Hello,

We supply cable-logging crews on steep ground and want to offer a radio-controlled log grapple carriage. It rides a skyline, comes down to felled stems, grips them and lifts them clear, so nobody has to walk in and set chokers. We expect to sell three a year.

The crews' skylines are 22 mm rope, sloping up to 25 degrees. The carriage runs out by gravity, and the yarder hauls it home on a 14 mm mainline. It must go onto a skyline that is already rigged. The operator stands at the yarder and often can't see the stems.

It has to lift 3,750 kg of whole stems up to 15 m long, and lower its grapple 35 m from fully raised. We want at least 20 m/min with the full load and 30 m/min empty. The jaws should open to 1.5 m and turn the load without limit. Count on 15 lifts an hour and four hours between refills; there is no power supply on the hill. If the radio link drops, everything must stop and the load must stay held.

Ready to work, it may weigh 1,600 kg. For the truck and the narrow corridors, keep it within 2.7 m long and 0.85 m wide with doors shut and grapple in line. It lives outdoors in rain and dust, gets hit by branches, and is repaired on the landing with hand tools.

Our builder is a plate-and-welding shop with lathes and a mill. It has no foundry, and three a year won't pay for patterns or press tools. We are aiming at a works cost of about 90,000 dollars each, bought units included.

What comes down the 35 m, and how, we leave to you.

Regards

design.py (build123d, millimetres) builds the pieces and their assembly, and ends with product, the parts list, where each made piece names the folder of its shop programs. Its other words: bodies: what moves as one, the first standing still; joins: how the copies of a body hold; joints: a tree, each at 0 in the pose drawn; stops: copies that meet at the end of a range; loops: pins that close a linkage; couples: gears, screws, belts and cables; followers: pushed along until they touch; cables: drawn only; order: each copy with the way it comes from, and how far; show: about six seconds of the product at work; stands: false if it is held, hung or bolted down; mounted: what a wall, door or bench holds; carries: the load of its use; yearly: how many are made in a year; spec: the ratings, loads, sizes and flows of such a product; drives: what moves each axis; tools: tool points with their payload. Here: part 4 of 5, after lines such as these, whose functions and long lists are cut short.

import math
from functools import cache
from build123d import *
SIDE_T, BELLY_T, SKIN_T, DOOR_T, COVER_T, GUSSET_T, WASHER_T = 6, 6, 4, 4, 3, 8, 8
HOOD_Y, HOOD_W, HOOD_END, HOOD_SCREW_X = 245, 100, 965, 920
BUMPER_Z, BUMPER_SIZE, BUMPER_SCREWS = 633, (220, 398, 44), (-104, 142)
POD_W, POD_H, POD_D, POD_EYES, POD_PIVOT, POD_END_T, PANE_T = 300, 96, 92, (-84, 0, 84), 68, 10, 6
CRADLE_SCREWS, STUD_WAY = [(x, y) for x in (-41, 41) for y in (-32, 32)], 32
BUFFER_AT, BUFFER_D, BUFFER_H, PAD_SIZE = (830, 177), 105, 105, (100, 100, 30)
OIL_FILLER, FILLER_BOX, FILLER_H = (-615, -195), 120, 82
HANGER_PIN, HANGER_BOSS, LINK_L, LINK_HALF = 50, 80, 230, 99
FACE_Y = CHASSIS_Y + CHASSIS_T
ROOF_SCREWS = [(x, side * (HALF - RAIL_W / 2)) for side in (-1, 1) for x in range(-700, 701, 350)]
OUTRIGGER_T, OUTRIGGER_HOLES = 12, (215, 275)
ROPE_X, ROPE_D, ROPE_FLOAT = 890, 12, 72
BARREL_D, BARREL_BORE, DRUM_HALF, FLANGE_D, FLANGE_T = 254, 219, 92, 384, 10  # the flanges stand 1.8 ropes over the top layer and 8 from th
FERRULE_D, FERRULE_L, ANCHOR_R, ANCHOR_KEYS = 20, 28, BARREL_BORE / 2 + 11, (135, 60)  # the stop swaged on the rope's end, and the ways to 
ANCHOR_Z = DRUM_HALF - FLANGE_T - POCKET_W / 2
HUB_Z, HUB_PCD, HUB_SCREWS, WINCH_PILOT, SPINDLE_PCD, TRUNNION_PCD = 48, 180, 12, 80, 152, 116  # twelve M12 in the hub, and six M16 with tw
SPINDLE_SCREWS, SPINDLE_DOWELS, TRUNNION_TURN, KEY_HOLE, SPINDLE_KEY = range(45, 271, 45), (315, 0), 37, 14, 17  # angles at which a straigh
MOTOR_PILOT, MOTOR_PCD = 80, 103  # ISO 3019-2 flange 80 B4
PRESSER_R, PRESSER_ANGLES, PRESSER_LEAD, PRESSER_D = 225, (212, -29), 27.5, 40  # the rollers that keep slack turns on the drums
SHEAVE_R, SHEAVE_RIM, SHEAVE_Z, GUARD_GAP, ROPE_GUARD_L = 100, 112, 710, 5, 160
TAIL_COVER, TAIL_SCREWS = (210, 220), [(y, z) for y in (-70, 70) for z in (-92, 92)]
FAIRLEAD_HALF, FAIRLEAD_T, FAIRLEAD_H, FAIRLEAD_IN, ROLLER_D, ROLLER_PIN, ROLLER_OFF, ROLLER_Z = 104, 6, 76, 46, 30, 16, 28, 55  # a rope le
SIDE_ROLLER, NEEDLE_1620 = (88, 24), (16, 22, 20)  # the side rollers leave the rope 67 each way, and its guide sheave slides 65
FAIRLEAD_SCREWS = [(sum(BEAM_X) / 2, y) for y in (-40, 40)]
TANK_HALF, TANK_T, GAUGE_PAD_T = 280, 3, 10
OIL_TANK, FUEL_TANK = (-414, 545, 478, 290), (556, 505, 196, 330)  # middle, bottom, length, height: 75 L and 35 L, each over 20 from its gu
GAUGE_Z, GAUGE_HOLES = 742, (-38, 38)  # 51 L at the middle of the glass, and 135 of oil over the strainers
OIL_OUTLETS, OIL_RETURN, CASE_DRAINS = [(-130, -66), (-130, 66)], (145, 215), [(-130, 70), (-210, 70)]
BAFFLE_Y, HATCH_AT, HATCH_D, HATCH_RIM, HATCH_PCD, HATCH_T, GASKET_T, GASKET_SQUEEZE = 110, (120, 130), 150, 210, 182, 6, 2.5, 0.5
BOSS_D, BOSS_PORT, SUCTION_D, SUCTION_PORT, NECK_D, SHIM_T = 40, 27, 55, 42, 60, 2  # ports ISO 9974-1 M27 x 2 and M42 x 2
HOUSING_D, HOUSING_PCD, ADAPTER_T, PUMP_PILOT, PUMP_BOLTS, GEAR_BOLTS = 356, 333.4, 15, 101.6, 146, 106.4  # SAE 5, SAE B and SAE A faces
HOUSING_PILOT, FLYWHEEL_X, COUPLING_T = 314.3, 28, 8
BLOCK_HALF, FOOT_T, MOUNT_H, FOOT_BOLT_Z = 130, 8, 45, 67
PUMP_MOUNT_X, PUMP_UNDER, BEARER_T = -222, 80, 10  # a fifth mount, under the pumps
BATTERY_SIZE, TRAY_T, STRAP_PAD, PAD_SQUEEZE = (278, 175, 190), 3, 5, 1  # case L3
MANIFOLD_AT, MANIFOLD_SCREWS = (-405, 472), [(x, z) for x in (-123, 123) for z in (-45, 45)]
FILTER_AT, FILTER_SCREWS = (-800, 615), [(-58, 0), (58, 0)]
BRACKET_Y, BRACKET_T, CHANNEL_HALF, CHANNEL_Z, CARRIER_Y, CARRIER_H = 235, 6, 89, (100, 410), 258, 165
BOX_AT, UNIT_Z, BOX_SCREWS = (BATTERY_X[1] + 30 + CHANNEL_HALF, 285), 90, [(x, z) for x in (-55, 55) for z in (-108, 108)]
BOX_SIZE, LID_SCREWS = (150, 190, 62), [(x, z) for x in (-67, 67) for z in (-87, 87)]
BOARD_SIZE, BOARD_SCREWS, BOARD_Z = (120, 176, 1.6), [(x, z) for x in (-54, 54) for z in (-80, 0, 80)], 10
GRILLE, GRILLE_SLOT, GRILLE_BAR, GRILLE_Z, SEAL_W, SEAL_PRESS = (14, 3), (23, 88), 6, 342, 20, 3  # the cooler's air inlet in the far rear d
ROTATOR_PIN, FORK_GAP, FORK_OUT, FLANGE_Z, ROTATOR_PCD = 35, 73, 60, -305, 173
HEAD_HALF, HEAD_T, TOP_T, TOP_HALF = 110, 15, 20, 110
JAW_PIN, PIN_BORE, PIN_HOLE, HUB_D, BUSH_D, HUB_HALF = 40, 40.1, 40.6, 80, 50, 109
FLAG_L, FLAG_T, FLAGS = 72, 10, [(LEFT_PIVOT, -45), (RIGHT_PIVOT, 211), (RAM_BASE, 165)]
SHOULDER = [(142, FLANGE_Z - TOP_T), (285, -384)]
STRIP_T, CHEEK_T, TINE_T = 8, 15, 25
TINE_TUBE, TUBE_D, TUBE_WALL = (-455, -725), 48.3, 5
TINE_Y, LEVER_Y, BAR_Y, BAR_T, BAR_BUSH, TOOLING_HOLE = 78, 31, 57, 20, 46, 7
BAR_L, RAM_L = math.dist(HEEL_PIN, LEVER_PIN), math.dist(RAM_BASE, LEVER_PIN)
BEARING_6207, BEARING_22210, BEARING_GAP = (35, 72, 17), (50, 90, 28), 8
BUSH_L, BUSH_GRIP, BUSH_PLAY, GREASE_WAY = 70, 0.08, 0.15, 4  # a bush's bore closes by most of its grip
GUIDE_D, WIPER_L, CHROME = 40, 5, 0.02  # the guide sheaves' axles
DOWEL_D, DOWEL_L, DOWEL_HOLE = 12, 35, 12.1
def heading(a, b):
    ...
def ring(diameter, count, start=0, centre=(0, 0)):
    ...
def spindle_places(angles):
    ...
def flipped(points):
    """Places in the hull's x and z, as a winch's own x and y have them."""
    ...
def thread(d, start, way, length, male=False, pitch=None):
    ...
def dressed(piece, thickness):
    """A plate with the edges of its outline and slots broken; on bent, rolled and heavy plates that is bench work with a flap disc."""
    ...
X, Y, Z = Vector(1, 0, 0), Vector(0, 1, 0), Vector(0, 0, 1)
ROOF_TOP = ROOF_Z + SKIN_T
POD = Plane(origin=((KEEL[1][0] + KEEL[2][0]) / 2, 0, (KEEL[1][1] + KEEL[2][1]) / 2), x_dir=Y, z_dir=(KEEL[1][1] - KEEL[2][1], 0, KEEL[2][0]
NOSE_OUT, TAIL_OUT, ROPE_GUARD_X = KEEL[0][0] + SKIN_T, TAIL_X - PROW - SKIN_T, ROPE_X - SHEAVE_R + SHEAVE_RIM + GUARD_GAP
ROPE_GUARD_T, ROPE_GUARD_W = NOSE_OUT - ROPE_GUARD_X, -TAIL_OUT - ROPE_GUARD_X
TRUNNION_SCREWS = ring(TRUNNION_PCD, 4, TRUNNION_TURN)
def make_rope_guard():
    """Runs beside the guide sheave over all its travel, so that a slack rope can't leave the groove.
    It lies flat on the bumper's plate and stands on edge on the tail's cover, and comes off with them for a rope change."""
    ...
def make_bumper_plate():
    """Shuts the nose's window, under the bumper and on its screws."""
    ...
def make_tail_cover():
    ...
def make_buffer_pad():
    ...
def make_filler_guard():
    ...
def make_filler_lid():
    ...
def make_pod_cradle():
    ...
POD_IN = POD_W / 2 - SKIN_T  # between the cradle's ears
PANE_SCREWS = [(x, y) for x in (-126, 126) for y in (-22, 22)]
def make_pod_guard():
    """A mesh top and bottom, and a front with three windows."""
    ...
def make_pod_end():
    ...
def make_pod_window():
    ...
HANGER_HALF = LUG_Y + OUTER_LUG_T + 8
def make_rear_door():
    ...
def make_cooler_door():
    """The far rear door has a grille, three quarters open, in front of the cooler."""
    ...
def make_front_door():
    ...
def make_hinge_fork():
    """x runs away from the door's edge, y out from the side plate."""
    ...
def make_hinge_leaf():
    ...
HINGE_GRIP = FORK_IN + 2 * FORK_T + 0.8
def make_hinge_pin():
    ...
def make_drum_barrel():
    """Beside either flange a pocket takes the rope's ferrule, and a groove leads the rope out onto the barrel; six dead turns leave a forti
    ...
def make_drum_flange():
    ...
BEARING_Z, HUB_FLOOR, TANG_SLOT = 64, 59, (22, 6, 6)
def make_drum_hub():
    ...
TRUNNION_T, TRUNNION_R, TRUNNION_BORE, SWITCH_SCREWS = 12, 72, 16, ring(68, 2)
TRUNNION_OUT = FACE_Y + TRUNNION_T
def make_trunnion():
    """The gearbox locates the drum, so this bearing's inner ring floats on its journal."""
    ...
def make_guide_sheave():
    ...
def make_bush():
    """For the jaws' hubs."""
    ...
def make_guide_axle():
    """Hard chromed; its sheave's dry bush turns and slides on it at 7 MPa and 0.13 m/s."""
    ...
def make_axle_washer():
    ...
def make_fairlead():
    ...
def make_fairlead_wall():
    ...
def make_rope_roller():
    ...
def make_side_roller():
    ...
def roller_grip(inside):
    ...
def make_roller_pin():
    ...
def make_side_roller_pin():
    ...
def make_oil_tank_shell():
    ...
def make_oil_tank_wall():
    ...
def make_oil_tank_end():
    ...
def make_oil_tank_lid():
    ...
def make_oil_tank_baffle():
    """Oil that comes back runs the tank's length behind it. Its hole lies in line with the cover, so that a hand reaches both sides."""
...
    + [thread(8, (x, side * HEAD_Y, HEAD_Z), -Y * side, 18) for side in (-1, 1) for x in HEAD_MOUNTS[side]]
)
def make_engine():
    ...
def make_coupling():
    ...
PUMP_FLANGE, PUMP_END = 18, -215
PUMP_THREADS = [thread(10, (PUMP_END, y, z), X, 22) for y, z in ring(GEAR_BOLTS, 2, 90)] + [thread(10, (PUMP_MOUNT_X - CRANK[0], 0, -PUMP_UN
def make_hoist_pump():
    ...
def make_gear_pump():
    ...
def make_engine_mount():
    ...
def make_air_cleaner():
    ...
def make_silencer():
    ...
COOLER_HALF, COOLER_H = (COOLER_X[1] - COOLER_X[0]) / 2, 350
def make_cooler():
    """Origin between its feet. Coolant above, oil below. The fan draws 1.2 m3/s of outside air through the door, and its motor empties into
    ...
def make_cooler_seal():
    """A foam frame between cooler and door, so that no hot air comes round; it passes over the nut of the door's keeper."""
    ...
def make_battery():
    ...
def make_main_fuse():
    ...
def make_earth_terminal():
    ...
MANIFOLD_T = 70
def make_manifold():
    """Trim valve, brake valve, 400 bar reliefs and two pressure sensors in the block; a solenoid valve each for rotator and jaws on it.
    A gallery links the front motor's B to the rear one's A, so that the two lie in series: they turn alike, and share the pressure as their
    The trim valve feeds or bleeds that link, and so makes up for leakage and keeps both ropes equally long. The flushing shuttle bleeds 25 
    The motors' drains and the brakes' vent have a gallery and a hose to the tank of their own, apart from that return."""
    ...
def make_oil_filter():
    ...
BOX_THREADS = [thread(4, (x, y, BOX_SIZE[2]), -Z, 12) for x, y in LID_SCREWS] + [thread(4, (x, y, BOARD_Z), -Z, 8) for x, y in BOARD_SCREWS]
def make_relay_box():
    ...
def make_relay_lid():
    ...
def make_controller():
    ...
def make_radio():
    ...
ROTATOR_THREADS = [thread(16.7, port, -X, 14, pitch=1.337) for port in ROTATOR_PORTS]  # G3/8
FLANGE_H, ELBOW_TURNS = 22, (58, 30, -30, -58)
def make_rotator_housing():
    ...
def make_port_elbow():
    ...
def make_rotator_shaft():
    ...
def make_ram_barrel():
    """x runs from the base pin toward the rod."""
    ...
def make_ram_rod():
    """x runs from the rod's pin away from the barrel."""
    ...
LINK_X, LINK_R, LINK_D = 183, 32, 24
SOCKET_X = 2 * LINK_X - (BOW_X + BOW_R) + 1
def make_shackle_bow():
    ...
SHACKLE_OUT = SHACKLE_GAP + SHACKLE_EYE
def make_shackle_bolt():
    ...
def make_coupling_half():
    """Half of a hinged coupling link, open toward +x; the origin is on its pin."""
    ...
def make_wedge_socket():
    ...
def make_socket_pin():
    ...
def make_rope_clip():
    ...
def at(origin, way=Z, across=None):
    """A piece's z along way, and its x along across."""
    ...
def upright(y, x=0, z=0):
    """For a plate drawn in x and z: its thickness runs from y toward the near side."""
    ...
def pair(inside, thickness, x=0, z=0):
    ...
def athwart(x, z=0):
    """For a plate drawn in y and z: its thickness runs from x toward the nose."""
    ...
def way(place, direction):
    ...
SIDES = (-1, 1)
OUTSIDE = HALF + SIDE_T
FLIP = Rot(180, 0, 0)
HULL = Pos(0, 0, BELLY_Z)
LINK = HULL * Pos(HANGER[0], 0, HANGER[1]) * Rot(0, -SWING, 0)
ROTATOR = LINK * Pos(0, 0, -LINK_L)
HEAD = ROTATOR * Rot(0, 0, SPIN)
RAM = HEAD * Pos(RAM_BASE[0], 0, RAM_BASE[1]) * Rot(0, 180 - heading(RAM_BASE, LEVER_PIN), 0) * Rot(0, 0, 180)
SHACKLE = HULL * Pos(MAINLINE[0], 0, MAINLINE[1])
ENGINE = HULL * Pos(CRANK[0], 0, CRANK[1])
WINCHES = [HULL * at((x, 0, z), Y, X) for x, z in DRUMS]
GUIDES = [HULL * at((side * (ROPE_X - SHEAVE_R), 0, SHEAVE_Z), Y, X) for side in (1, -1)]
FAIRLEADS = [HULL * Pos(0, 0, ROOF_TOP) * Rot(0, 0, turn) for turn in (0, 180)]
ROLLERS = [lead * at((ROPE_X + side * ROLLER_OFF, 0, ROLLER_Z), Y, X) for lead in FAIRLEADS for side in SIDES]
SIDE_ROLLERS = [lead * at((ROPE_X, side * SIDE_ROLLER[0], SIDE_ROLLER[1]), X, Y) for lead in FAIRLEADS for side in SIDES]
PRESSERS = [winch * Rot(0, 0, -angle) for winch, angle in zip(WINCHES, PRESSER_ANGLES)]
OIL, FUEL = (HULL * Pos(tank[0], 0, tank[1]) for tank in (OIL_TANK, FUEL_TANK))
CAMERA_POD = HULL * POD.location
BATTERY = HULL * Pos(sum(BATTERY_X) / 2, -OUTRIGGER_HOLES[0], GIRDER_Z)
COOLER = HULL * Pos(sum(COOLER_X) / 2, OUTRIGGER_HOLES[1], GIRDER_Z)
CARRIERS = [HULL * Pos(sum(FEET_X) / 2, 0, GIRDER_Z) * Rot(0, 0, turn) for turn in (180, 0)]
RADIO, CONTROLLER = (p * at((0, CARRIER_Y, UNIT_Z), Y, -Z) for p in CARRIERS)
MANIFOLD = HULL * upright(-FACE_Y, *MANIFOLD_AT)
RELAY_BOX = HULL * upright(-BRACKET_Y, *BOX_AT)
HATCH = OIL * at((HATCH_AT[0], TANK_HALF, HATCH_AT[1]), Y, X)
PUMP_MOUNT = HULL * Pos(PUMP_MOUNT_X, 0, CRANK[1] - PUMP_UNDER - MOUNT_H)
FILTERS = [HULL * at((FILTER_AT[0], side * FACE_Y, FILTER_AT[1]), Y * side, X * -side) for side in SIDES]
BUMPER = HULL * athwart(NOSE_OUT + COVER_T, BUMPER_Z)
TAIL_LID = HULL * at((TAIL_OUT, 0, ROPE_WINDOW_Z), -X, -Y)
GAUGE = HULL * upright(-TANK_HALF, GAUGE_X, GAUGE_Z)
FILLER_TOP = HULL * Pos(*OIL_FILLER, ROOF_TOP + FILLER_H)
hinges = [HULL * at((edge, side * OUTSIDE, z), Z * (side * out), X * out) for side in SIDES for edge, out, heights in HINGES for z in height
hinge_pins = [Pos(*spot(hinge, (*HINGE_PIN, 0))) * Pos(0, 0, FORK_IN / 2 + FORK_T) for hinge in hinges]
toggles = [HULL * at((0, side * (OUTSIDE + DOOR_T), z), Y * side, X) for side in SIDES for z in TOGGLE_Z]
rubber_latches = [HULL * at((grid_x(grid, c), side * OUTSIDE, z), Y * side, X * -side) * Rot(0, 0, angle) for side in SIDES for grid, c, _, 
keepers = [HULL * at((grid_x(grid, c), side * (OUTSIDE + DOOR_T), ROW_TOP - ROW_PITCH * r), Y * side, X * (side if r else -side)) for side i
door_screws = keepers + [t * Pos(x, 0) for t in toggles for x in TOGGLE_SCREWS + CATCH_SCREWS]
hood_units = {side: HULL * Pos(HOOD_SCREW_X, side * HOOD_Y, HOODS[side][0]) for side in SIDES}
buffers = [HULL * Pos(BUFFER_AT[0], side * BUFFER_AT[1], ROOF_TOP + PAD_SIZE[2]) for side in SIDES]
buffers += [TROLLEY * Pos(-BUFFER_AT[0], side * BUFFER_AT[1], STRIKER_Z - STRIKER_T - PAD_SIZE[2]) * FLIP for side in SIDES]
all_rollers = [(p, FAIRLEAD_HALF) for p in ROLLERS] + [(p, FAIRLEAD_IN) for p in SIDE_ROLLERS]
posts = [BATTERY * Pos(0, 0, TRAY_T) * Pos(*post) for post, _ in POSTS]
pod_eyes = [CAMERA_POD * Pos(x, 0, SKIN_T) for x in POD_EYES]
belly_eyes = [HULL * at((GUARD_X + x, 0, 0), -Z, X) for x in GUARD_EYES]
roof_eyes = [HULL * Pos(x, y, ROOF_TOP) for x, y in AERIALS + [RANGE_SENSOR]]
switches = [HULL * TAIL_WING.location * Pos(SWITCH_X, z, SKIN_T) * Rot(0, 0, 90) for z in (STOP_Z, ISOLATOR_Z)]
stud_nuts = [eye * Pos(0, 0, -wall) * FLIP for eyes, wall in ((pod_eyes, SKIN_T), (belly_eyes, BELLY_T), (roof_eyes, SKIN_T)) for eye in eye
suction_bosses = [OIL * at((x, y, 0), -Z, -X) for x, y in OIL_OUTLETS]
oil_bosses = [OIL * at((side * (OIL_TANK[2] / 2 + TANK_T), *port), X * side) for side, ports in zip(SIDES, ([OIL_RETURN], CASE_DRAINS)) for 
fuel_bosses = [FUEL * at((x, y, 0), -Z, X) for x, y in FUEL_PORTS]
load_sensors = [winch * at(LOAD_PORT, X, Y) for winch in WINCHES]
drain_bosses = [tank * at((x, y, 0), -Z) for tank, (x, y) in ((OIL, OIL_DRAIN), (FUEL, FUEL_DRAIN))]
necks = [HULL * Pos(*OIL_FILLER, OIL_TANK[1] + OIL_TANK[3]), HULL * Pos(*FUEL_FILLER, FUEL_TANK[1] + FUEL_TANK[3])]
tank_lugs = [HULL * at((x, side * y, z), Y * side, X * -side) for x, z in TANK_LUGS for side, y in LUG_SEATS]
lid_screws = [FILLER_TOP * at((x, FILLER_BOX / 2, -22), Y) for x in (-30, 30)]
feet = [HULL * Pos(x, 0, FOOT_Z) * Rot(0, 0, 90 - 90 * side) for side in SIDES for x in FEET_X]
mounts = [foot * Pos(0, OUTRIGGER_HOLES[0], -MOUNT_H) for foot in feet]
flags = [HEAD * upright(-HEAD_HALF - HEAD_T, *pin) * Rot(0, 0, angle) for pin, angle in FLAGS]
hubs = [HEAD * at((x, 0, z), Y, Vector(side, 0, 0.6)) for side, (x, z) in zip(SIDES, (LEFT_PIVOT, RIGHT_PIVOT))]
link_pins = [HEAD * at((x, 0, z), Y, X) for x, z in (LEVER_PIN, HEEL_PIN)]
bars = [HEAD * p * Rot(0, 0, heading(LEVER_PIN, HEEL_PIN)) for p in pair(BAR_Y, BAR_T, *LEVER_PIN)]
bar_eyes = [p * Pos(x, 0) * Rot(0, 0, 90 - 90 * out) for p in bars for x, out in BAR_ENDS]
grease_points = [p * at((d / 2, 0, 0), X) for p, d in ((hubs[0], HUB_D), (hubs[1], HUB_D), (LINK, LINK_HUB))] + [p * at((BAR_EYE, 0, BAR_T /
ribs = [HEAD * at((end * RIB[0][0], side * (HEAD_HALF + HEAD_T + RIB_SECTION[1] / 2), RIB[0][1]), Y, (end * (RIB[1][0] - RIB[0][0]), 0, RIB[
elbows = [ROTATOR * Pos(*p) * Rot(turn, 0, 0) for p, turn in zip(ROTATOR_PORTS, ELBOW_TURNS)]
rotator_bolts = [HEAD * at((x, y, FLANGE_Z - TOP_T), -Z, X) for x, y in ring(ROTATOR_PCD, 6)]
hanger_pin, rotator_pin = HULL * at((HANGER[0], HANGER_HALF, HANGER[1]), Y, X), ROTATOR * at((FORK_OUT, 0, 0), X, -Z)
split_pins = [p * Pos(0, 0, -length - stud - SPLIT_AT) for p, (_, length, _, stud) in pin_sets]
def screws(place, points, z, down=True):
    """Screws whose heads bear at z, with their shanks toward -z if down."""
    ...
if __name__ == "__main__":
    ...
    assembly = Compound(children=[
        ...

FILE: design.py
        *[p * button_screw(8, 16) for p in screws(HULL, ROOF_SCREWS, ROOF_TOP)],  # Roof screw, thread lock
        *[p * Pos(-PAD_SIZE[0] / 2, 0, -PAD_SIZE[2] / 2) * make_buffer_pad() for p in buffers],  # Buffer pad
        *[p * Pos(0, 0, -SKIN_T) * FLIP * nut(10, 8) for p in buffers],  # Weld nut
        *[p * make_buffer() for p in buffers],  # Buffer
        HULL * Pos(*OIL_FILLER, ROOF_TOP) * Rot(0, -90, 0) * make_filler_guard(),  # Filler guard-1
        FILLER_TOP * make_filler_lid(),  # Filler lid-1
        *[p * Pos(0, 0, -SKIN_T) * FLIP * nut(6, 5) for p in lid_screws],  # Lid nut
        *[p * Pos(0, 0, COVER_T) * cap_screw(6, 12) for p in lid_screws],  # Lid screw, thread lock
        *[p * make_aerial() for p in roof_eyes[:2]],  # Aerial
        roof_eyes[2] * make_range_sensor(),  # Range sensor-1
        *[p * make_fairlead() for p in FAIRLEADS],  # Fairlead
        *[p * cap_screw(10, 20) for lead in FAIRLEADS for p in screws(lead, FAIRLEAD_SCREWS, FAIRLEAD_T)],  # Fairlead screw, thread lock
        *[p * athwart(ROPE_X + x) * make_fairlead_wall() for p in FAIRLEADS for x in (-FAIRLEAD_IN - FAIRLEAD_T, FAIRLEAD_IN)],  # Fairlead wall
        *[p * make_rope_roller() for p in ROLLERS],  # Rope roller
        *[p * make_side_roller() for p in SIDE_ROLLERS],  # Side roller
        *[p * at((0, 0, side * (inside - 1)), Z * -side) * tube(NEEDLE_1620[1], NEEDLE_1620[0] + 0.03, NEEDLE_1620[2]) for p, inside in all_rollers for side in SIDES],  # Roller bearing
        *[p * Pos(0, 0, FAIRLEAD_HALF + FAIRLEAD_T) * make_roller_pin() for p in ROLLERS],  # Roller pin
        *[p * Pos(0, 0, FAIRLEAD_IN + FAIRLEAD_T) * make_side_roller_pin() for p in SIDE_ROLLERS],  # Side roller pin
        *[p * Pos(0, 0, inside + FAIRLEAD_T - roller_grip(inside) - 1.05) * clip(20, 15.2, 1, 3) for p, inside in all_rollers],  # Roller clip
        # Doors
        *[HULL * p * make_front_door() for p in pair(OUTSIDE, DOOR_T)],  # Front door
        HULL * upright(-OUTSIDE) * make_rear_door(),  # Rear door-1
        HULL * upright(OUTSIDE + DOOR_T) * make_cooler_door(),  # Cooler door-1
        *[p * make_hinge_fork() for p in hinges],  # Hinge fork
        *[p * make_hinge_leaf() for p in hinges],  # Hinge leaf
        *[p * make_hinge_pin() for p in hinge_pins],  # Hinge pin
        *[p * Pos(0, 0, -HINGE_GRIP - 1.05) * clip(16, 8, 1, 6.5) for p in hinge_pins],  # Hinge clip
        *[p * make_toggle_latch() for p in toggles],  # Toggle latch
        *[p * make_latch_bail() for p in toggles],  # Latch bail
        *[p * make_latch_catch() for p in toggles],  # Latch catch
        *[p * make_rubber_latch() for p in rubber_latches],  # Rubber latch
        *[p * make_latch_keeper() for p in keepers],  # Latch keeper
        *[p * Pos(0, 0, 3) * button_screw(5, 8) for p in rubber_latches],  # Latch screw, thread lock
        *[p * Pos(0, 0, 3) * button_screw(5, 16) for p in door_screws],  # Door screw
        *[p * Pos(0, 0, -DOOR_T) * FLIP * nut(5, 4.7, 1.5) for p in door_screws],  # Door nut
        # Cameras, lamps and bumper
        BUMPER * Pos(0, 0, -COVER_T) * dressed(make_bumper_plate(), COVER_T),  # Bumper plate-1
        BUMPER * make_bumper(),  # Bumper-1
        *[p * tube(30, 10.5, 2.5) for p in screws(BUMPER, [(0, y) for y in BUMPER_SCREWS], 14)],  # Bumper washer
        *[p * cap_screw(10, 35) for p in screws(BUMPER, [(0, y) for y in BUMPER_SCREWS], 16.5)],  # Bumper screw, thread lock
        *[p * nut(10, 8) for p in screws(BUMPER, [(0, y) for y in BUMPER_SCREWS], -COVER_T - SKIN_T, False)],  # Weld nut
        hood_units[-1] * make_work_lamp(),  # Work lamp-1
        hood_units[1] * make_zoom_camera(),  # Zoom camera-1
        *[hood_units[side] * at((0, -side * HOOD_W / 2, 0), Y * -side) * button_screw(8, 16) for side in SIDES],  # Hood screw, thread lock
        CAMERA_POD * dressed(make_pod_cradle(), SKIN_T),  # Pod cradle-1
        *[p * cap_screw(10, 20) for p in screws(CAMERA_POD, CRADLE_SCREWS, SKIN_T)],  # Cradle screw, thread lock
        *[p * nut(10, 8) for p in screws(CAMERA_POD, CRADLE_SCREWS, -SKIN_T, False)],  # Weld nut
        CAMERA_POD * make_pod_guard(),  # Pod guard-1
        *[CAMERA_POD * at((x, 0, 0), X, Y) * make_pod_end() for x in (-POD_IN, POD_IN - POD_END_T)],  # Pod end
        CAMERA_POD * Pos(0, 0, POD_D - COVER_T - PANE_T) * make_pod_window(),  # Pod window-1
        *[p * button_screw(5, 16) for p in screws(CAMERA_POD, PANE_SCREWS, POD_D)],  # Window screw
        *[p * nut(5, 4.7, 1.5) for p in screws(CAMERA_POD, PANE_SCREWS, POD_D - COVER_T - PANE_T, False)],  # Window nut
        *[CAMERA_POD * at((side * POD_W / 2, 0, POD_PIVOT), X * side) * tube(20, 10.5, 2) for side in SIDES],  # Pod washer
        *[CAMERA_POD * at((side * (POD_W / 2 + 2), 0, POD_PIVOT), X * side) * cap_screw(10, 16) for side in SIDES],  # Pod screw, thread lock
        *[p * make_camera() for p in (pod_eyes[1], belly_eyes[1])],  # Camera
        *[p * make_spot_lamp() for p in (pod_eyes[0], pod_eyes[2], belly_eyes[0])],  # Spot lamp
        *[p * nut(16, 8) for p in stud_nuts],  # Stud nut
        switches[0] * make_stop_button(),  # Stop button-1
        switches[1] * make_isolator(),  # Battery isolator-1
        switches[1] * make_isolator_key(),  # Isolator key-1
        *[p * nut(22, 6) for p in (switches[0] * Pos(0, 0, -SKIN_T) * FLIP, switches[1])],  # Panel nut
        TAIL_LID * make_tail_cover(),  # Tail cover-1
        *[p * cap_screw(10, 16) for p in screws(TAIL_LID, TAIL_SCREWS, SKIN_T)],  # Tail screw, thread lock
        *[p * nut(10, 8) for p in screws(TAIL_LID, TAIL_SCREWS, -SKIN_T, False)],  # Weld nut
        *[HULL * p * make_rope_guard() for p in (athwart(ROPE_GUARD_X, SHEAVE_Z), at((TAIL_OUT + ROPE_GUARD_W / 2, 0, SHEAVE_Z - ROPE_GUARD_T / 2), Z, Y))],  # Rope guard
        # Winches, front first
        *[p * make_drum_barrel() for p in WINCHES],  # Drum barrel
        *[p * Pos(0, 0, z) * make_drum_flange() for p in WINCHES for z in (-DRUM_HALF, DRUM_HALF - FLANGE_T)],  # Drum flange
        *[p * make_drum_hub() for p in WINCHES],  # Drum hub
        WINCHES[0] * make_hoist_rope(),  # Hoist rope-1
        WINCHES[1] * make_rear_hoist_rope(),  # Rear hoist rope-1
        *[p * at((ANCHOR_R, 0, side * (ANCHOR_Z + FERRULE_D / 2 + 10)), Z * side) * set_screw(6, 10) for p, side in zip(WINCHES, (1, -1))],  # Rope screw, thread lock
        *[p * make_rope_presser() for p in PRESSERS],  # Rope presser
        *[p * Pos(*PRESSER_AT, 0.5 - PRESSER_HALF) * tube(PRESSER_D, 12.2, 2 * PRESSER_HALF - 1) for p in PRESSERS],  # Presser roller
        *[p * at((PRESSER_R, 0, side * FACE_Y), Z * side) * cap_screw(10, 30) for p in PRESSERS for side in SIDES],  # Presser screw, thread lock
        *[p * make_gearbox_housing() for p in WINCHES],  # Gearbox housing
        *[p * make_gearbox_spindle() for p in WINCHES],  # Gearbox spindle
        *[p * make_gearbox_input() for p in WINCHES],  # Gearbox input
        *[p * cap_screw(12, 40) for w in WINCHES for p in screws(w, ring(HUB_PCD, HUB_SCREWS), HUB_Z + 20)],  # Hub screw, thread lock
        *[p * cap_screw(16, 45) for w in WINCHES for p in screws(w, flipped(spindle_places(SPINDLE_SCREWS)), -FACE_Y - BRAKE_FLANGE, False)],  # Spindle screw, thread lock
        *[p * tube(DOWEL_D, 0, DOWEL_L) for w in WINCHES for p in screws(w, flipped(spindle_places(SPINDLE_DOWELS)), -FACE_Y - BRAKE_FLANGE)],  # Spindle dowel
        *[p * Pos(0, 0, BEARING_Z) * bearing_ring(BEARING_22210, False) for p in WINCHES],  # Drum bearing outer
        *[p * Pos(0, 0, BEARING_Z) * bearing_ring(BEARING_22210, True) for p in WINCHES],  # Drum bearing inner
        *[p * make_trunnion() for p in WINCHES],  # Trunnion
        *[p * cap_screw(10, 25) for w in WINCHES for p in screws(w, flipped(TRUNNION_SCREWS), TRUNNION_OUT)],  # Trunnion screw, thread lock
        *[p * make_limit_switch() for p in WINCHES],  # Limit switch
        *[p * make_limit_shaft() for p in WINCHES],  # Limit shaft
        *[p * cap_screw(6, 20) for w in WINCHES for p in screws(w, SWITCH_SCREWS, TRUNNION_OUT + 6)],  # Switch screw, thread lock
        *[p * make_winch_brake() for p in WINCHES],  # Winch brake
        *[p * make_motor_case() for p in WINCHES],  # Winch motor
        *[p * make_motor_shaft() for p in WINCHES],  # Motor shaft
        *[p * cap_screw(8, 30) for w in WINCHES for p in screws(w, ring(MOTOR_PCD, 4, 45), MOTOR_Z - MOTOR_FLANGE, False)],  # Motor screw, thread lock
        *[p * make_load_sensor() for p in load_sensors],  # Load sensor
        *[p * make_guide_sheave() for p in GUIDES],  # Guide sheave
        *[p * Pos(0, 0, WIPER_L - BUSH_L / 2) * make_guide_bush() for p in GUIDES],  # Guide bush

        *[p * at((0, 0, side * (BUSH_L / 2 - WIPER_L)), Z * side) * make_wiper_seal() for p in GUIDES for side in SIDES],  # Wiper seal
        *[p * make_guide_axle() for p in GUIDES],  # Guide axle
        *[p * at((0, 0, side * FACE_Y), Z * side) * hex_bolt(16, 35) for p in GUIDES for side in SIDES],  # Guide bolt, thread lock
        # Power unit
        ENGINE * make_engine(),  # Engine-1
        *[p * make_engine_foot() for p in feet],  # Engine foot
        *[p * at((x, BLOCK_HALF + FOOT_T, FOOT_BOLT_Z), Y) * cap_screw(10, 25) for p in feet for x in (-20, 20)],  # Foot screw, thread lock
        *[p * make_engine_mount() for p in mounts + [PUMP_MOUNT * Pos(0, 0, MOUNT_H) * FLIP]],  # Engine mount
        *[p * Pos(0, 0, MOUNT_H + FOOT_T) * cap_screw(10, 20) for p in mounts],  # Mount screw, thread lock
        PUMP_MOUNT * Pos(0, 0, -BEARER_T) * FLIP * cap_screw(10, 20),  # Mount screw, thread lock
        ENGINE * make_coupling(),  # Pump coupling-1
        *[p * cap_screw(8, 20) for p in screws(ENGINE * athwart(0), ring(COUPLING_PCD, 6), FLYWHEEL_X - COUPLING_T, False)],  # Coupling screw, thread lock
        ENGINE * athwart(-ADAPTER_T) * make_pump_adapter(),  # Pump adapter-1
        *[p * cap_screw(10, 35) for p in screws(ENGINE * athwart(0), ring(HOUSING_PCD, 8, 22.5), -ADAPTER_T, False)],  # Adapter screw, thread lock
        ENGINE * make_hoist_pump(),  # Hoist pump-1
        *[p * cap_screw(12, 35) for p in screws(ENGINE * athwart(0), ring(PUMP_BOLTS, 2), -ADAPTER_T - PUMP_FLANGE, False)],  # Pump screw, thread lock
        ENGINE * make_gear_pump(),  # Gear pump-1
        *[p * cap_screw(10, 25) for p in screws(ENGINE * athwart(0), ring(GEAR_BOLTS, 2, 90), PUMP_END - 12, False)],  # Gear pump screw, thread lock
        ENGINE * make_air_cleaner(),  # Air cleaner-1
        ENGINE * make_silencer(),  # Silencer-1
        *[ENGINE * at((x, side * (HEAD_Y + 6), HEAD_Z), Y * side) * cap_screw(8, 20) for side in SIDES for x in HEAD_MOUNTS[side]],  # Bracket screw, thread lock
        COOLER * make_cooler(),  # Cooler-1
        COOLER * upright(OUTSIDE - OUTRIGGER_HOLES[1] + SEAL_PRESS) * make_cooler_seal(),  # Cooler seal-1
        *[p * cap_screw(10, 20) for p in screws(COOLER, [(side * COOLER_HALF, 0) for side in SIDES], 8)],  # Cooler screw, thread lock
        MANIFOLD * make_manifold(),  # Valve manifold-1
        *[p * cap_screw(8, 80) for p in screws(MANIFOLD, MANIFOLD_SCREWS, MANIFOLD_T)],  # Manifold screw, thread lock
        *[p * make_oil_filter() for p in FILTERS],  # Oil filter
        *[p * cap_screw(8, 20) for f in FILTERS for p in screws(f, FILTER_SCREWS, 8)],  # Filter screw, thread lock
        # Tanks
        OIL * make_oil_tank_shell(),  # Oil tank shell-1
        OIL * athwart(-OIL_TANK[2] / 2 - TANK_T) * make_oil_tank_end(),  # Oil tank end-1
        OIL * athwart(OIL_TANK[2] / 2) * make_oil_tank_wall(),  # Oil tank wall-1
        OIL * upright(BAFFLE_Y) * make_oil_tank_baffle(),  # Oil tank baffle-1
        HATCH * make_cover_ring(),  # Cover ring-1
        HATCH * Pos(0, 0, GAUGE_PAD_T) * make_cover_gasket(),  # Cover gasket-1
        HATCH * Pos(0, 0, GAUGE_PAD_T + GASKET_T - GASKET_SQUEEZE) * make_tank_cover(),  # Tank cover-1
        *[p * cap_screw(8, 16) for p in screws(HATCH, ring(HATCH_PCD, 8), GAUGE_PAD_T + GASKET_T - GASKET_SQUEEZE + HATCH_T)],  # Cover screw, thread lock
        OIL * Pos(0, 0, OIL_TANK[3] - TANK_T) * make_oil_tank_lid(),  # Oil tank lid-1
        GAUGE * make_gauge_pad(),  # Gauge pad-1
        GAUGE * Pos(0, 0, 10) * make_level_gauge(),  # Level gauge-1
        *[p * make_gauge_bolt() for p in screws(GAUGE, [(0, z) for z in GAUGE_HOLES], 24)],  # Gauge bolt
        FUEL * make_fuel_tank_shell(),  # Fuel tank shell-1
        *[FUEL * athwart(x) * make_fuel_tank_wall() for x in (-FUEL_TANK[2] / 2 - TANK_T, FUEL_TANK[2] / 2)],  # Fuel tank wall
        FUEL * Pos(0, 0, FUEL_TANK[3] - TANK_T) * make_fuel_tank_lid(),  # Fuel tank lid-1
        *[p * make_tank_boss() for p in oil_bosses + fuel_bosses + drain_bosses],  # Tank boss
        *[p * make_suction_boss() for p in suction_bosses],  # Suction boss
        OIL * Pos(-OIL_TANK[2] / 2, *OIL_RETURN) * make_drop_tube(),  # Drop tube-1
        *[p * Pos(0, 0, BOSS_H) * make_suction_valve() for p in suction_bosses],  # Suction valve
        *[p * Pos(0, 0, BOSS_H) * make_hose_fitting() for p in oil_bosses],  # Hose fitting
        fuel_bosses[0] * Pos(0, 0, BOSS_H) * make_fuel_valve(),  # Fuel valve-1
        fuel_bosses[1] * Pos(0, 0, BOSS_H) * make_check_valve(),  # Check valve-1
        fuel_bosses[2] * Pos(0, 0, BOSS_H) * make_fuel_sensor(),  # Fuel sensor-1
        *[p * Pos(0, 0, BOSS_H) * make_drain_plug() for p in drain_bosses],  # Drain plug
        *[p * make_filler_neck() for p in necks],  # Filler neck
        *[p * Pos(0, 0, NECK_H) * make_filler_cap() for p in necks],  # Filler cap
        *[p * make_tank_lug() for p in tank_lugs],  # Tank lug
        *[p * Pos(0, 0, -SHIM_T) * tube(20, 10.5, SHIM_T) for p in tank_lugs[1::2]],  # Tank shim
        *[p * Pos(0, 0, GUSSET_T) * cap_screw(10, 20) for p in tank_lugs],  # Tank screw, thread lock
        # Electrics
        BATTERY * make_battery_tray(),  # Battery tray-1
        BATTERY * Pos(0, 0, TRAY_T) * make_battery(),  # Battery-1
        posts[0] * make_main_fuse(),  # Main fuse-1
        posts[1] * make_earth_terminal(),  # Earth terminal-1
        BATTERY * Pos(0, 0, TRAY_T) * make_battery_strap(),  # Battery strap-1
        BATTERY * Pos(0, 0, TRAY_T + STRAP_H - STRAP_PAD) * make_strap_pad(),  # Strap pad-1
        *[p * cap_screw(10, 20) for p in screws(BATTERY, [(side * TRAY_HALF, 0) for side in SIDES], 2 * TRAY_T)],  # Battery screw, thread lock
        RELAY_BOX * make_relay_box(),  # Relay box-1
        RELAY_BOX * Pos(0, 0, BOARD_Z) * make_relay_board(),  # Relay board-1
        RELAY_BOX * Pos(0, 0, BOX_SIZE[2]) * make_relay_lid(),  # Relay box lid-1
        *[p * cap_screw(4, 8) for p in screws(RELAY_BOX, BOARD_SCREWS, BOARD_Z + BOARD_SIZE[2])],  # Board screw, thread lock
        *[p * cap_screw(4, 12) for p in screws(RELAY_BOX, LID_SCREWS, BOX_SIZE[2] + 4)],  # Box lid screw
        *[p * make_unit_carrier() for p in CARRIERS],  # Unit carrier
        *[p * cap_screw(10, 20) for carrier in CARRIERS for p in screws(carrier, [(side * CARRIER_HALF, OUTRIGGER_HOLES[1]) for side in SIDES], BRACKET_T)],  # Carrier screw, thread lock
        RADIO * make_radio(),  # Radio unit-1
        CONTROLLER * make_controller(),  # Controller-1
        *[p * cap_screw(6, 12) for box in (RADIO, CONTROLLER, RELAY_BOX) for p in screws(box, BOX_SCREWS, 6)],  # Box screw, thread lock
        # Mainline
        SHACKLE * make_shackle_bow(),  # Shackle bow-1
        SHACKLE * make_shackle_bolt(),  # Shackle bolt-1
        SHACKLE * at((0, SHACKLE_OUT, 0), Y) * nut(24, 21.5, 7.2),  # Shackle nut-1
        *[SHACKLE * Pos(LINK_X, 0, 0) * Rot(0, turn, 0) * make_coupling_half() for turn in (0, 180)],  # Coupling half
        SHACKLE * Pos(LINK_X, 0, -LINK_R - 12) * tube(14, 0, 2 * LINK_R + 24),  # Coupling pin-1
        SHACKLE * Pos(SOCKET_X, 0, 0) * make_wedge_socket(),  # Wedge socket-1
        SHACKLE * Pos(SOCKET_X, 0, 0) * make_socket_pin(),  # Socket pin-1
        SHACKLE * Pos(SOCKET_X + 205, 0, 0) * make_rope_clip(),  # Rope clip-1
        # Hanger and rotator
        hanger_pin * make_hanger_pin(),  # Hanger pin-1
        LINK * upright(-HANGER_HALF) * make_hanger_washer(),  # Hanger washer-1
        LINK * upright(-HANGER_HALF - 10) * nut(24, 21.5, 7.2),  # Hanger nut-1
        LINK * at((0, 0, 0), Y, X) * make_link_hub(),  # Link hub-1
        *[LINK * at((0, side * LINK_HALF, 0), Y * -side) * make_link_bush() for side in SIDES],  # Link bush
        LINK * athwart(-LINK_T / 2) * make_link_web(),  # Link web-1
        ROTATOR * athwart(0) * make_link_eye(),  # Link eye-1
        ROTATOR * athwart(0) * make_eye_bush(),  # Eye bush-1
        ROTATOR * make_rotator_housing(),  # Rotator housing-1
        *[p * make_port_elbow() for p in elbows],  # Port elbow
        rotator_pin * make_rotator_pin(),  # Rotator pin-1
        ROTATOR * at((-FORK_OUT, 0, 0), -X) * make_axle_washer(),  # Axle washer
        ROTATOR * at((-FORK_OUT - 8, 0, 0), -X) * nut(24, 21.5, 7.2),  # Axle nut
        HEAD * make_rotator_shaft(),  # Rotator shaft-1
        *[p * hex_bolt(16, 65) for p in rotator_bolts],  # Flange bolt
        *[p * Pos(0, 0, -TOP_T - FLANGE_H) * FLIP * nut(16, 14.8, 4.8) for p in rotator_bolts],  # Flange nut
        # Grapple
        *[HEAD * p * make_head_plate() for p in pair(HEAD_HALF, HEAD_T)],  # Head plate
        HEAD * Pos(0, 0, FLANGE_Z - TOP_T) * make_head_top(),  # Head top-1
        *[p * make_head_rib() for p in ribs],  # Head rib
        *[HEAD * at((side * (TOP_HALF + TOP_BAR_SECTION[0] / 2), -HEAD_HALF - HEAD_T, FLANGE_Z - TOP_T + TOP_BAR_SECTION[1] / 2), Z, Y) * make_head_bar() for side in SIDES],  # Head bar
        HEAD * Pos(SHOULDER[0][0], 0, SHOULDER[0][1]) * Rot(0, -heading(*SHOULDER), 0) * Pos(0, 0, -10) * make_head_cover(),  # Head cover-1
        *[p * make_pin_flag() for p in flags],  # Pin flag
        *[p * Pos(0, 0, FLAG_T + 3) * FLIP * make_pivot_pin() for p in flags],  # Pivot pin
        *[p * Pos(FLAG_L, 0, FLAG_T) * cap_screw(12, 25) for p in flags],  # Flag screw, thread lock
        *[p * make_jaw_hub() for p in hubs],  # Jaw hub
        *[p * Pos(0, 0, z) * make_bush() for p in hubs for z in (-HUB_HALF, HUB_HALF - BUSH_L)],  # Bush
        *[p * make_grease_nipple() for p in grease_points],  # Grease nipple
        *[HEAD * p * dressed(make_jaw_tine(), TINE_T) for p in pair(TINE_Y, TINE_T)],  # Jaw tine
        *[HEAD * p * dressed(make_tine_strip(), STRIP_T) for p in pair(TINE_Y + TINE_T - TINE_STRIP_W, TINE_STRIP_W)],  # Tine strip
        HEAD * upright(0, *TINE_TUBE) * make_tine_tube(),  # Tine tube-1
        *[HEAD * p * make_jaw_lever() for p in pair(LEVER_Y, TINE_T)],  # Jaw lever
        *[HEAD * p * dressed(make_jaw_cheek(), CHEEK_T) for p in pair(TINE_T / 2, CHEEK_T)],  # Jaw cheek
        HEAD * upright(TINE_T / 2) * make_jaw_tip(),  # Jaw tip-1
        HEAD * upright(BLADE_W / 2) * dressed(make_back_strip(), STRIP_T),  # Back strip-1
        HEAD * upright(BLADE_W / 2) * make_throat_strip(),  # Throat strip-1
        HEAD * upright(BLADE_W / 2) * dressed(make_grip_strip(), STRIP_T),  # Grip strip-1
        *[HEAD * p * make_heel_plate() for p in pair(TINE_Y, TINE_T)],  # Heel plate
        *[HEAD * athwart(HEEL_WEB_X - 20, -735) * Pos(y, 0) * make_heel_web() for y in (-TINE_Y, BLADE_W / 2)],  # Heel web
        *[p * dressed(make_guide_bar(), BAR_T) for p in bars],  # Guide bar
        *[p * make_bar_bush() for p in bar_eyes],  # Bar bush
        *[p * make_link_pin() for p in link_pins],  # Link pin
        *[p * Pos(0, 0, z) * clip(49, 37.5, 1.75, 8) for p in link_pins for z in (-CLIP_Y - 1.8, CLIP_Y + 0.05)],  # Circlip
        RAM * make_ram_barrel(),  # Cylinder barrel-1
        RAM * Pos(RAM_L, 0, 0) * make_ram_rod(),  # Cylinder rod-1
    ])


# ================================================================ The product
S355, S235, WEAR, ALLOY, C45, BRONZE = "structural steel S355", "mild steel S235", "wear steel 450 HB", "alloy steel 42CrMo4", "steel C45", "phosphor bronze"
ORANGE, BLACK, GREY, BRIGHT = "#f25c12 paint", "#23252b paint", "#55595f paint", "zinc steel"


def made(material, finish, *names, **more):
    return {name: {"folder": name.lower().replace(" ", "_"), "material": material, "finish": finish, **more} for name in names}


def standard(what, *names):
    return {name: {"bought": what} for name in names}


def unit(what, finish, grams, threads=None, material="steel"):
    return {"bought": what, "finish": finish, "material": material, "grams": grams, **({"threads": threads} if threads else {})}


def male(d, length, pitch=None):
    return [thread(d, (0, 0, 0), -Z, length, True, pitch)]


GEARBOX = "three-stage planetary gearbox 105:1, 10000 N m, winch type with its own bearings"
MOTOR = "hydraulic axial piston motor 19 cm3, 350 bar, 92 N m, 420 bar peak, with vented over-centre valve"
VANE_ROTATOR = "hydraulic rotator 10 t with vane motor 574 cm3, 2400 N m, endless, with swivel"
CYLINDER = "hydraulic cylinder 90 bore x 232 stroke, rod 50, 350 bar, cross tube base, bushed eyes, with check valve and 300 bar port relief"
ROPE, PRESSER = "steel wire rope 12 mm x 45 m, compacted, 150 kN, with swaged ferrule", "drum pressure roller 40 x 147 on a rubber torsion spring, 250 N"
LIMIT_SWITCH = "geared cam limit switch 50:1 IP66, two contacts 12 V 3 A, with multi-turn CAN encoder"
ISOLATOR = "battery isolator IP67 with removable key, 12 V 300 A with 40 A breaker"
TOGGLE, BOW_SHACKLE, COUPLING_LINK, WEDGE, ENCLOSURE = "toggle latch 170", "bow shackle 12 t, bolt type", "hinged coupling link 22, grade 80", "open wedge socket for 14 mm rope, with clip", "die-cast enclosure IP67 150 x 190 x 66, clear lid"

pieces = {
    **made(S355, ORANGE, "Belly", "Chassis plate", "Side plate", "Corner pad", "Nose strip", "Upper facet", "Middle facet", "Chin facet", "Tail", "Outrigger", "Roof rail", "Roof beam", "Roof",
           "Hanger lug", "Lug wrap", "Hanger boss", "Lug gusset", "Mainline lug", "Mainline boss", "Chin gusset", "Front door", "Rear door", "Cooler door", "Lug web", "Pump bearer", "Rope guard",
           "Trolley beam", "Trolley cheek", "Bogie cheek", "Striker plate", "Striker gusset"),
    **made(S235, ORANGE, "Lamp hood", "Camera hood", "Buffer pad", "Filler guard", "Oil tank shell", "Oil tank wall", "Oil tank end", "Oil tank baffle", "Oil tank lid", "Gauge pad", "Cover ring", "Tank cover",
           "Fuel tank shell", "Fuel tank wall", "Fuel tank lid", "Tank boss", "Filler neck", "Tank lug", "Relay bracket", "Switch guard"),
    **made(S235, BLACK, "Belly guard", "Guard end", "Hinge fork", "Hinge leaf", "Pod cradle", "Pod guard", "Pod end", "Fairlead", "Fairlead wall", "Engine foot", "Battery tray", "Battery strap", "Unit carrier", "Hanger washer"),
    **made(S235, BRIGHT, "Filler lid", "Axle washer", "Side spacer", "Middle spacer", "Socket spacer"),
    **made(S355, GREY, "Drum barrel", "Drum flange", "Drum hub", "Pump adapter"),
    **made(S355, BLACK, "Link hub", "Link web", "Link eye", "Head plate", "Head top", "Head rib", "Head bar", "Head cover", "Jaw hub", "Jaw lever", "Heel plate", "Heel web",
           "Guide bar", "Tine tube", "Tine strip", "Back strip", "Throat strip", "Grip strip"),
    **made(S355, "#b8492c paint", "Pin flag"),
    **made(WEAR, BLACK, "Jaw tine", "Jaw cheek", "Jaw tip"),
    **made(ALLOY, "blackened steel", "Hanger pin", "Pivot pin", "Link pin", "Bar bush"),
    **made(ALLOY, "chrome", "Guide axle"),
    **made(ALLOY, BRIGHT, "Rotator pin", "Trolley axle", "Trolley pin", "Roller pin", "Side roller pin", "Trunnion"),
    **made(C45, BRIGHT, "Skyline sheave", "Guide sheave"),
    **made(C45, "blackened steel", "Rope roller", "Side roller"),
    **made("stainless steel 303", "stainless steel", "Hinge pin"),
    **made(BRONZE, "bronze", "Bush", "Link bush", "Eye bush", "Rocker bush"),
    **made("acetal (POM)", "black plastic", "Rope keeper"),
    **made("acrylic", "clear", "Pod window"),
    **made("FR4", "green", "Relay board"),
    **made(S355, ORANGE, "Bumper plate", "Tail cover", "Pin stop"),
    **made(S235, ORANGE, "Suction boss"),
    **made(S235, "steel", "Drop tube"),
    **standard("ISO4762 M4x8", "Board screw, thread lock"),
    **standard("ISO4762 M4x12", "Box lid screw"),
    **standard("ISO4762 M6x12", "Lid screw, thread lock", "Box screw, thread lock"),
    **standard("ISO4762 M6x20", "Switch screw, thread lock"),
    **standard("ISO4026 M6x10", "Rope screw, thread lock"),
    **standard("ISO4762 M8x16", "Cover screw, thread lock"),
    **standard("ISO4762 M8x30", "Motor screw, thread lock"),
    **standard("ISO4762 M8x20", "Coupling screw, thread lock", "Bracket screw, thread lock", "Filter screw, thread lock"),
    **standard("ISO4762 M8x80", "Manifold screw, thread lock"),
    **standard("ISO4762 M10x16", "Pod screw, thread lock", "Tail screw, thread lock"),
    **standard("ISO4762 M10x20", "Fairlead screw, thread lock", "Mount screw, thread lock", "Cooler screw, thread lock", "Tank screw, thread lock", "Battery screw, thread lock", "Carrier screw, thread lock",
               "Cradle screw, thread lock"),
    **standard("ISO4762 M10x25", "Trunnion screw, thread lock", "Foot screw, thread lock", "Gear pump screw, thread lock"),
    **standard("ISO4762 M10x30", "Presser screw, thread lock"),
    **standard("ISO4762 M10x35", "Adapter screw, thread lock", "Bumper screw, thread lock"),
    **standard("ISO4762 M12x25", "Flag screw, thread lock"),
    **standard("ISO4762 M12x35", "Pump screw, thread lock"),
    **standard("ISO4762 M12x40", "Hub screw, thread lock"),
    **standard("ISO4762 M16x45", "Spindle screw, thread lock"),
    **standard("ISO7380 M5x8", "Latch screw, thread lock"),
    **standard("ISO7380 M5x16", "Window screw", "Door screw"),
    **standard("ISO7380 M8x16", "Roof screw, thread lock", "Hood screw, thread lock"),
    **standard("ISO4017 M16x65", "Flange bolt"),
    **standard("ISO4017 M16x35", "Guide bolt, thread lock"),
    **standard("ISO7040 M5", "Window nut", "Door nut"),
    **standard("ISO7040 M16", "Flange nut"),
    **standard("ISO7040 M24", "Axle nut", "Shackle nut"),
    "Hanger nut": {"bought": "ISO7040 M24", "finish": "blackened steel"},
    **standard("ISO4035 M16", "Stud nut"),
    **standard("ISO7089 M10", "Pod washer", "Tank shim"),
    **standard("DIN6799 8", "Hinge clip"),
    **standard("ISO2338 12x35", "Spindle dowel"),
    "Bumper washer": unit("washer ISO 7093 M10", "blackened steel", 12),
    "Weld nut": unit("weld nut DIN 929 M10", "steel", 9, [thread(10, (0, 0, 0), Z, 8)], S235),
    "Lid nut": unit("weld nut DIN 929 M6", "steel", 3, [thread(6, (0, 0, 0), Z, 5)], S235),
    "Gauge bolt": unit("banjo bolt M10 x 25 with bonded seals", BRIGHT, 24, male(10, 25)),
    "Lead grommet": unit("grommet for a 16 mm hole in 4 mm sheet", "black rubber", 2, material="rubber EPDM"),
    "Hose grommet": unit("oval grommet 76 x 50 for 6 mm plate", "black rubber", 12, material="rubber NBR"),
    "Panel nut": unit("lock nut M22 x 1.5", BRIGHT, 12, [thread(22, (0, 0, 0), Z, 6, pitch=1.5)]),
    "Roller clip": unit("circlip DIN 471 16 x 1", "blackened steel", 1, material="spring steel"),
    "Circlip": unit("circlip DIN 471 40 x 1.75", "blackened steel", 6, material="spring steel"),
    "Split pin": {**unit("split pin ISO 1234 5 x 32", BRIGHT, 6, material=S235), "set": True},
    "Guide bush": unit("self-lubricating plain bearing 40 x 50 x 60, bronze with graphite plugs, PV 1.6", "bronze", 330, material=BRONZE),
    "Wiper seal": unit("wiper seal 40 x 50 x 5 in a steel case", "black rubber", 9, material="rubber NBR"),
    "Grease nipple": unit("grease nipple DIN 71412 M6", BRIGHT, 3, male(6, 6)),
    "Sheave bearing outer": unit("ball bearing 6207-2RS", "steel", 170),
    "Sheave bearing inner": unit("ball bearing 6207-2RS", "steel", 120),
    "Drum bearing outer": unit("sealed spherical roller bearing BS2-2210-2RS, 50 x 90 x 28", "steel", 380),
    "Drum bearing inner": unit("sealed spherical roller bearing BS2-2210-2RS, 50 x 90 x 28", "steel", 320),
    "Roller bearing": unit("sealed needle bearing HK1620-2RS", "steel", 18),
    "Skyline": unit("steel wire rope 22 mm, a length of the skyline", "#4a4f57 steel", 8040),
    "Skyline stop": unit("clamp-on carriage stop for 22 mm rope, with rubber buffer and steel face", GREY, 5400, material="aluminium"),
    "Hoist rope": unit(ROPE, "#4a4f57 steel", 28500),
    "Rear hoist rope": unit(ROPE, "#4a4f57 steel", 28500),
    "Rope presser": unit(PRESSER, BRIGHT, 1700, PRESSER_THREADS),
    "Presser roller": unit(PRESSER, "black plastic", 190, material="PA6"),
    "Rope socket": unit("closed swage socket for 12 mm rope", BRIGHT, 750),
    "Shackle bow": unit(BOW_SHACKLE, BRIGHT, 3060),
    "Shackle bolt": unit(BOW_SHACKLE, "#c9b24a paint", 1200, [thread(24, (0, SHACKLE_OUT - 1, 0), Y, 35, True)]),
    "Coupling half": unit(COUPLING_LINK, "#8e2f3a paint", 580),
    "Coupling pin": unit(COUPLING_LINK, "steel", 110),
    "Wedge socket": unit(WEDGE, "#6b4a4c paint", 2200),
    "Socket pin": unit(WEDGE, BRIGHT, 340),
    "Rope clip": unit(WEDGE, BRIGHT, 400),
    "Toggle latch": unit(TOGGLE, BRIGHT, 150),
    "Latch bail": unit(TOGGLE, BRIGHT, 55),
    "Latch catch": unit("catch plate for toggle latch 170", BRIGHT, 45),
    "Rubber latch": unit("rubber T-handle draw latch 140", "black rubber", 80, material="rubber EPDM"),
    "Latch keeper": unit("keeper for T-handle draw latch", BRIGHT, 30),
    "Bumper": unit("rubber speed hump segment 400 x 220 x 44", "#34373e rubber", 3400, material="rubber EPDM"),
    "Buffer": unit("rubber buffer 105 x 105 with M10 stud", "#3a3d48 rubber", 1100, male(10, 12), "rubber NR"),
    "Strap pad": unit("self-adhesive rubber strip 36 x 5", "black rubber", 50, material="rubber EPDM"),
    "Camera": unit("IP camera IP67, 100 deg, 12 V 4 W", "black plastic", 350, male(16, STUD_L), "aluminium"),
    "Zoom camera": unit("zoom camera IP67, 12 V 8 W", "black plastic", 800, side_mount(1), "aluminium"),
    "Spot lamp": unit("LED spot lamp IP67, 12 V 12 W", "aluminium", 300, male(16, STUD_L), "aluminium"),
    "Work lamp": unit("LED work lamp IP67, 12 V 18 W", "black plastic", 400, side_mount(-1), "aluminium"),
    "Aerial": unit("low-profile aerial IP67, 900 MHz and 5.8 GHz", "black plastic", 160, male(16, STUD_L), "ASA"),
    "Range sensor": unit("ultrasonic range sensor 0.06 to 0.8 m, 12 V, slows the lift", "black plastic", 120, male(16, STUD_L), "PBT-GF30"),
    "Stop button": unit("emergency stop button 22 mm IP67, 12 V 10 A", "red plastic", 70, male(22, 12, 1.5), "PA6"),
    "Battery isolator": unit(ISOLATOR, "black plastic", 260, [thread(22, (0, 0, 0), Z, STEM_L, True, 1.5)], "PA6"),
    "Isolator key": unit(ISOLATOR, "red plastic", 15, material="PA6"),
    "Gearbox housing": unit(GEARBOX, GREY, 24000, GEARBOX_THREADS),
    "Gearbox spindle": unit(GEARBOX, GREY, 16000, SPINDLE_THREADS),
    "Gearbox input": unit(GEARBOX, "steel", 1000),
    "Winch brake": unit("spring-applied multi-disc brake 120 N m, hydraulic release", GREY, 6000, BRAKE_THREADS),
    "Winch motor": unit(MOTOR, "#2a4d8f paint", 5400, MOTOR_THREADS),
    "Load sensor": unit("pressure sensor 0 to 600 bar IP67, G1/4, 12 V, 4 to 20 mA", "stainless steel", 70, male(G_QUARTER[0], 12, G_QUARTER[1]), "stainless steel"),
    "Motor shaft": unit(MOTOR, "steel", 1530),
    "Limit switch": unit(LIMIT_SWITCH, "#d9a514 plastic", 420, material="PA6"),
    "Limit shaft": unit(LIMIT_SWITCH, "stainless steel", 70, material="stainless steel"),
    "Engine": unit("turbo diesel engine 1.5 L, 33 kW at 3000 rpm, with starter and its relay, glow timer, throttle actuator, fuel filter, 60 A alternator, header tank and speed pickup",
                   "#5b7184 paint", 116000, ENGINE_THREADS, "cast iron"),
    "Engine mount": unit("captive rubber engine mount 60 x 45, M10", "black rubber", 450, male(10, 12) + [thread(10, (0, 0, MOUNT_H), -Z, 16)]),
    "Pump coupling": unit("flexible flywheel flange coupling, 13 teeth", "#d8c9a0 plastic", 1200),
    "Hoist pump": unit("closed-loop piston pump 28 cm3, 400 bar, 450 peak, SAE B, 12 V proportional control, with 11 cm3 charge pump", "#2a4d8f paint", 24000, PUMP_THREADS),
    "Gear pump": unit("tandem gear pump 11 and 4 cm3, 250 bar, SAE A", "aluminium", 4400, material="aluminium"),
    "Air cleaner": unit("cyclone air cleaner with band bracket", "black plastic", 2200, material="PP"),
    "Silencer": unit("spark-arresting silencer with rain flap and band bracket", "stainless steel", 6000, material="stainless steel"),
    "Cooler": unit("combined water and oil cooler 40 kW on rubber feet, with 1.5 kW hydraulic fan and its 12 V 20 W bypass valve", "#2b2b2b paint", 16000, material="aluminium"),
    "Cooler seal": unit("self-adhesive foam seal 20 x 40", "black rubber", 90, material="foam EPDM"),
    "Valve manifold": unit("steel valve manifold 420 bar with series link, trim valve, 25 L/min flushing shuttle, reliefs, separate drain gallery, two pressure sensors and 12 V 30 W solenoid valves", BRIGHT, 21000),

    "Oil filter": unit("spin-on hydraulic filter 10 um, 80 L/min, with head", "#d9d9d9 paint", 2200),
    "Level gauge": unit("oil level and temperature gauge 76", "black plastic", 150, material="PA6"),
    "Filler cap": unit("vented filler cap M60 x 2 with roll-over valve", "black plastic", 120, [thread(NECK_D, (0, 0, 0), -Z, 16, pitch=2)], "PA6"),
    "Hose fitting": unit("hose fitting ISO 9974-2 M27 x 2 with face seal", BRIGHT, 117, male(27, 15, 2)),
    "Drain plug": unit("drain plug ISO 9974-4 M27 x 2 with face seal", BRIGHT, 80, male(27, 15, 2)),
    "Suction valve": unit("ball valve DN32 with suction strainer, stud ISO 9974-2 M42 x 2 with face seal", BRIGHT, 850, male(SUCTION_PORT, 16, 2)),
    "Fuel valve": unit("fuel shut-off solenoid valve 12 V 10 W, normally closed, with hand cock, stud ISO 9974-2 M27 x 2 with face seal", "brass", 620, male(BOSS_PORT, 15, 2), "brass"),
    "Check valve": unit("non-return valve 0.1 bar for diesel, stud ISO 9974-2 M27 x 2 with face seal", BRIGHT, 230, male(BOSS_PORT, 15, 2)),
    "Fuel sensor": unit("hydrostatic fuel level sensor 0 to 50 mbar IP67, 12 V, 4 to 20 mA, stud ISO 9974-2 M27 x 2 with face seal", "stainless steel", 170, male(BOSS_PORT, 15, 2), "stainless steel"),
    "Cover gasket": unit("tank cover gasket 210 x 150 x 2.5", "black rubber", 50, material="rubber NBR"),
    "Main fuse": unit("battery terminal clamp with fuse 12 V 250 A and cap", "red plastic", 190, material="brass"),
    "Earth terminal": unit("battery terminal clamp with two studs", "brass", 120, material="brass"),
    "Battery": unit("lead-acid AGM battery 12 V 70 Ah, case L3", "#222222 plastic", 20000, material="PP"),
    "Relay box": unit(ENCLOSURE, "aluminium", 700, BOX_THREADS, "aluminium"),
    "Relay box lid": unit(ENCLOSURE, "clear", 140, material="PC"),
    "Controller": unit("mobile controller IP67, 12 V 10 W, CAN, with 13 A Deutsch plugs for supply and valves, tilt sensor and telematics", "#303338 paint", 1300, material="aluminium"),
    "Radio unit": unit("radio receiver, and transmitter for video and link confirmation, IP67, 12 V 15 W, potted, with 10 A fail-safe stop contact on a Deutsch plug", "#d9a514 paint", 2200, material="aluminium"),
    "Rotator housing": unit(VANE_ROTATOR, BLACK, 29500, ROTATOR_THREADS),
    "Rotator shaft": unit(VANE_ROTATOR, BLACK, 16000),
    "Port elbow": unit("swivel elbow G3/8 with hose ferrule", BRIGHT, 140, [thread(16.7, (0, 0, 0), -X, 12, True, 1.337)]),
    "Cylinder barrel": unit(CYLINDER, BLACK, 17400),
    "Cylinder rod": unit(CYLINDER, "chrome", 9500),
}


def nos(name, *numbers):
    return [f"{name}-{k}" for k in numbers]


def span(name, last, first=1):
    return nos(name, *range(first, last + 1))


def share(name, each, k):
    """The copies that go with the k-th of several like units, counted from 0."""
    return span(name, each * (k + 1), each * k + 1)


def join(how, first, second):
    return [[a, b, how] for a in first for b in second]


def paired(how, first, second):
    return [[a, b, how] for a, b in zip(first, second)]


def put(copies, direction=None, travel=100):
    return {"put": copies, **({"from": [round(v, 6) for v in direction], "travel": travel} if direction else {})}


def along(copies, *moves):
    return {"put": copies, "path": [[round(v, 3) for v in move] for move in moves]}


def group(name, steps, direction=None, travel=100, path=None):
    return [{"group": name, "steps": steps}, along(["@" + name], *path) if path else put(["@" + name], direction, travel)]


def sided(name, each=1, travel=100, axis=Y):
    """Copies that go on from outside, first on the near side and then on the far."""
    return [put(share(name, each, k), axis * side, travel) for k, side in enumerate(SIDES)]


def split_pin_step(n):
    return put([f"Split pin-{n}"], way(split_pins[n - 1], -X), 35)


def listed(steps):
    return [c for step in steps for c in (listed(step["steps"]) if "group" in step else step["put"]) if c[0] != "@"]


HEAD_X, HEAD_Y_WAY, HEAD_UP, LINK_X_WAY = (Vector(way(HEAD, X)), Vector(way(HEAD, Y)), Vector(way(HEAD, Z)), Vector(way(LINK, X)))
POD_OUT, WINCH_NAMES = POD.z_dir, ("front", "rear")
DOORS = ["Front door-1", "Rear door-1", "Front door-2", "Cooler door-1"]
ROPES = ["Hoist rope-1", "Rear hoist rope-1"]
DOOR_NAMES = ["near front door", "near rear door", "far front door", "far rear door"]

# Seams are MAG welds, mostly fillets, and the weld nuts are tacked; all are made before the weldment is painted.
joins = [
    *join("clamp", ["Skyline-1"], span("Skyline stop", 2)),  # each is two halves bolted round the rope, drawn as one
    *join("weld", ["Trolley beam-1"], span("Trolley cheek", 4)),
    *join("weld", ["Striker plate-2"], nos("Buffer pad", 3, 4)),
    *paired("weld", nos("Trolley cheek", 1, 2, 4, 3), span("Striker gusset", 4)),
    *paired("press", span("Bogie cheek", 4), span("Rocker bush", 4)),
    *[j for k in range(4) for j in join("press", nos("Skyline sheave", k + 1), share("Sheave bearing outer", 2, k))],
    *join("weld", ["Belly-1"], span("Chassis plate", 2) + span("Side plate", 2) + span("Hanger lug", 2) + span("Lug gusset", 4) + span("Chin facet", 2) + ["Nose strip-1", "Tail-1", "Mainline lug-1", "Belly guard-1"]),
    *join("weld", ["Relay bracket-1"], ["Side plate-1", "Outrigger-4"]),
    *join("snap", ["Belly-1"], span("Hose grommet", 2)),
    *paired("snap", span("Upper facet", 2), span("Lead grommet", 2)),
    *join("weld", ["Nose strip-1"], span("Upper facet", 2) + span("Middle facet", 2) + span("Chin facet", 2) + span("Chassis plate", 2) + span("Weld nut", 10, 5) + ["Mainline lug-1", "Lug web-3"]),
    *paired("weld", ["Bumper plate-1", "Tail cover-1"], span("Rope guard", 2)),
    *paired("weld", nos("Bogie cheek", 2, 2, 4, 4) + nos("Trolley cheek", 2, 3, 2, 3) + ["Hanger boss-2"], span("Pin stop", 9)),
    *paired("stake", span("Trolley axle", 4) + span("Trolley pin", 4) + ["Hanger pin-1", "Rotator pin-1"], span("Split pin", 10)),  # its legs are bent over
    *paired("snap", span("Roller pin", 4) + span("Side roller pin", 4), span("Roller clip", 8)),
    *[j for k, copy in enumerate(span("Rope roller", 4) + span("Side roller", 4)) for j in join("press", [copy], share("Roller bearing", 2, k))],
    *join("weld", ["Belly-1"], span("Lug web", 2)),
    *join("weld", ["Tail-1"], span("Side plate", 2) + span("Chassis plate", 2) + span("Weld nut", 14, 11) + ["Switch guard-1"]),
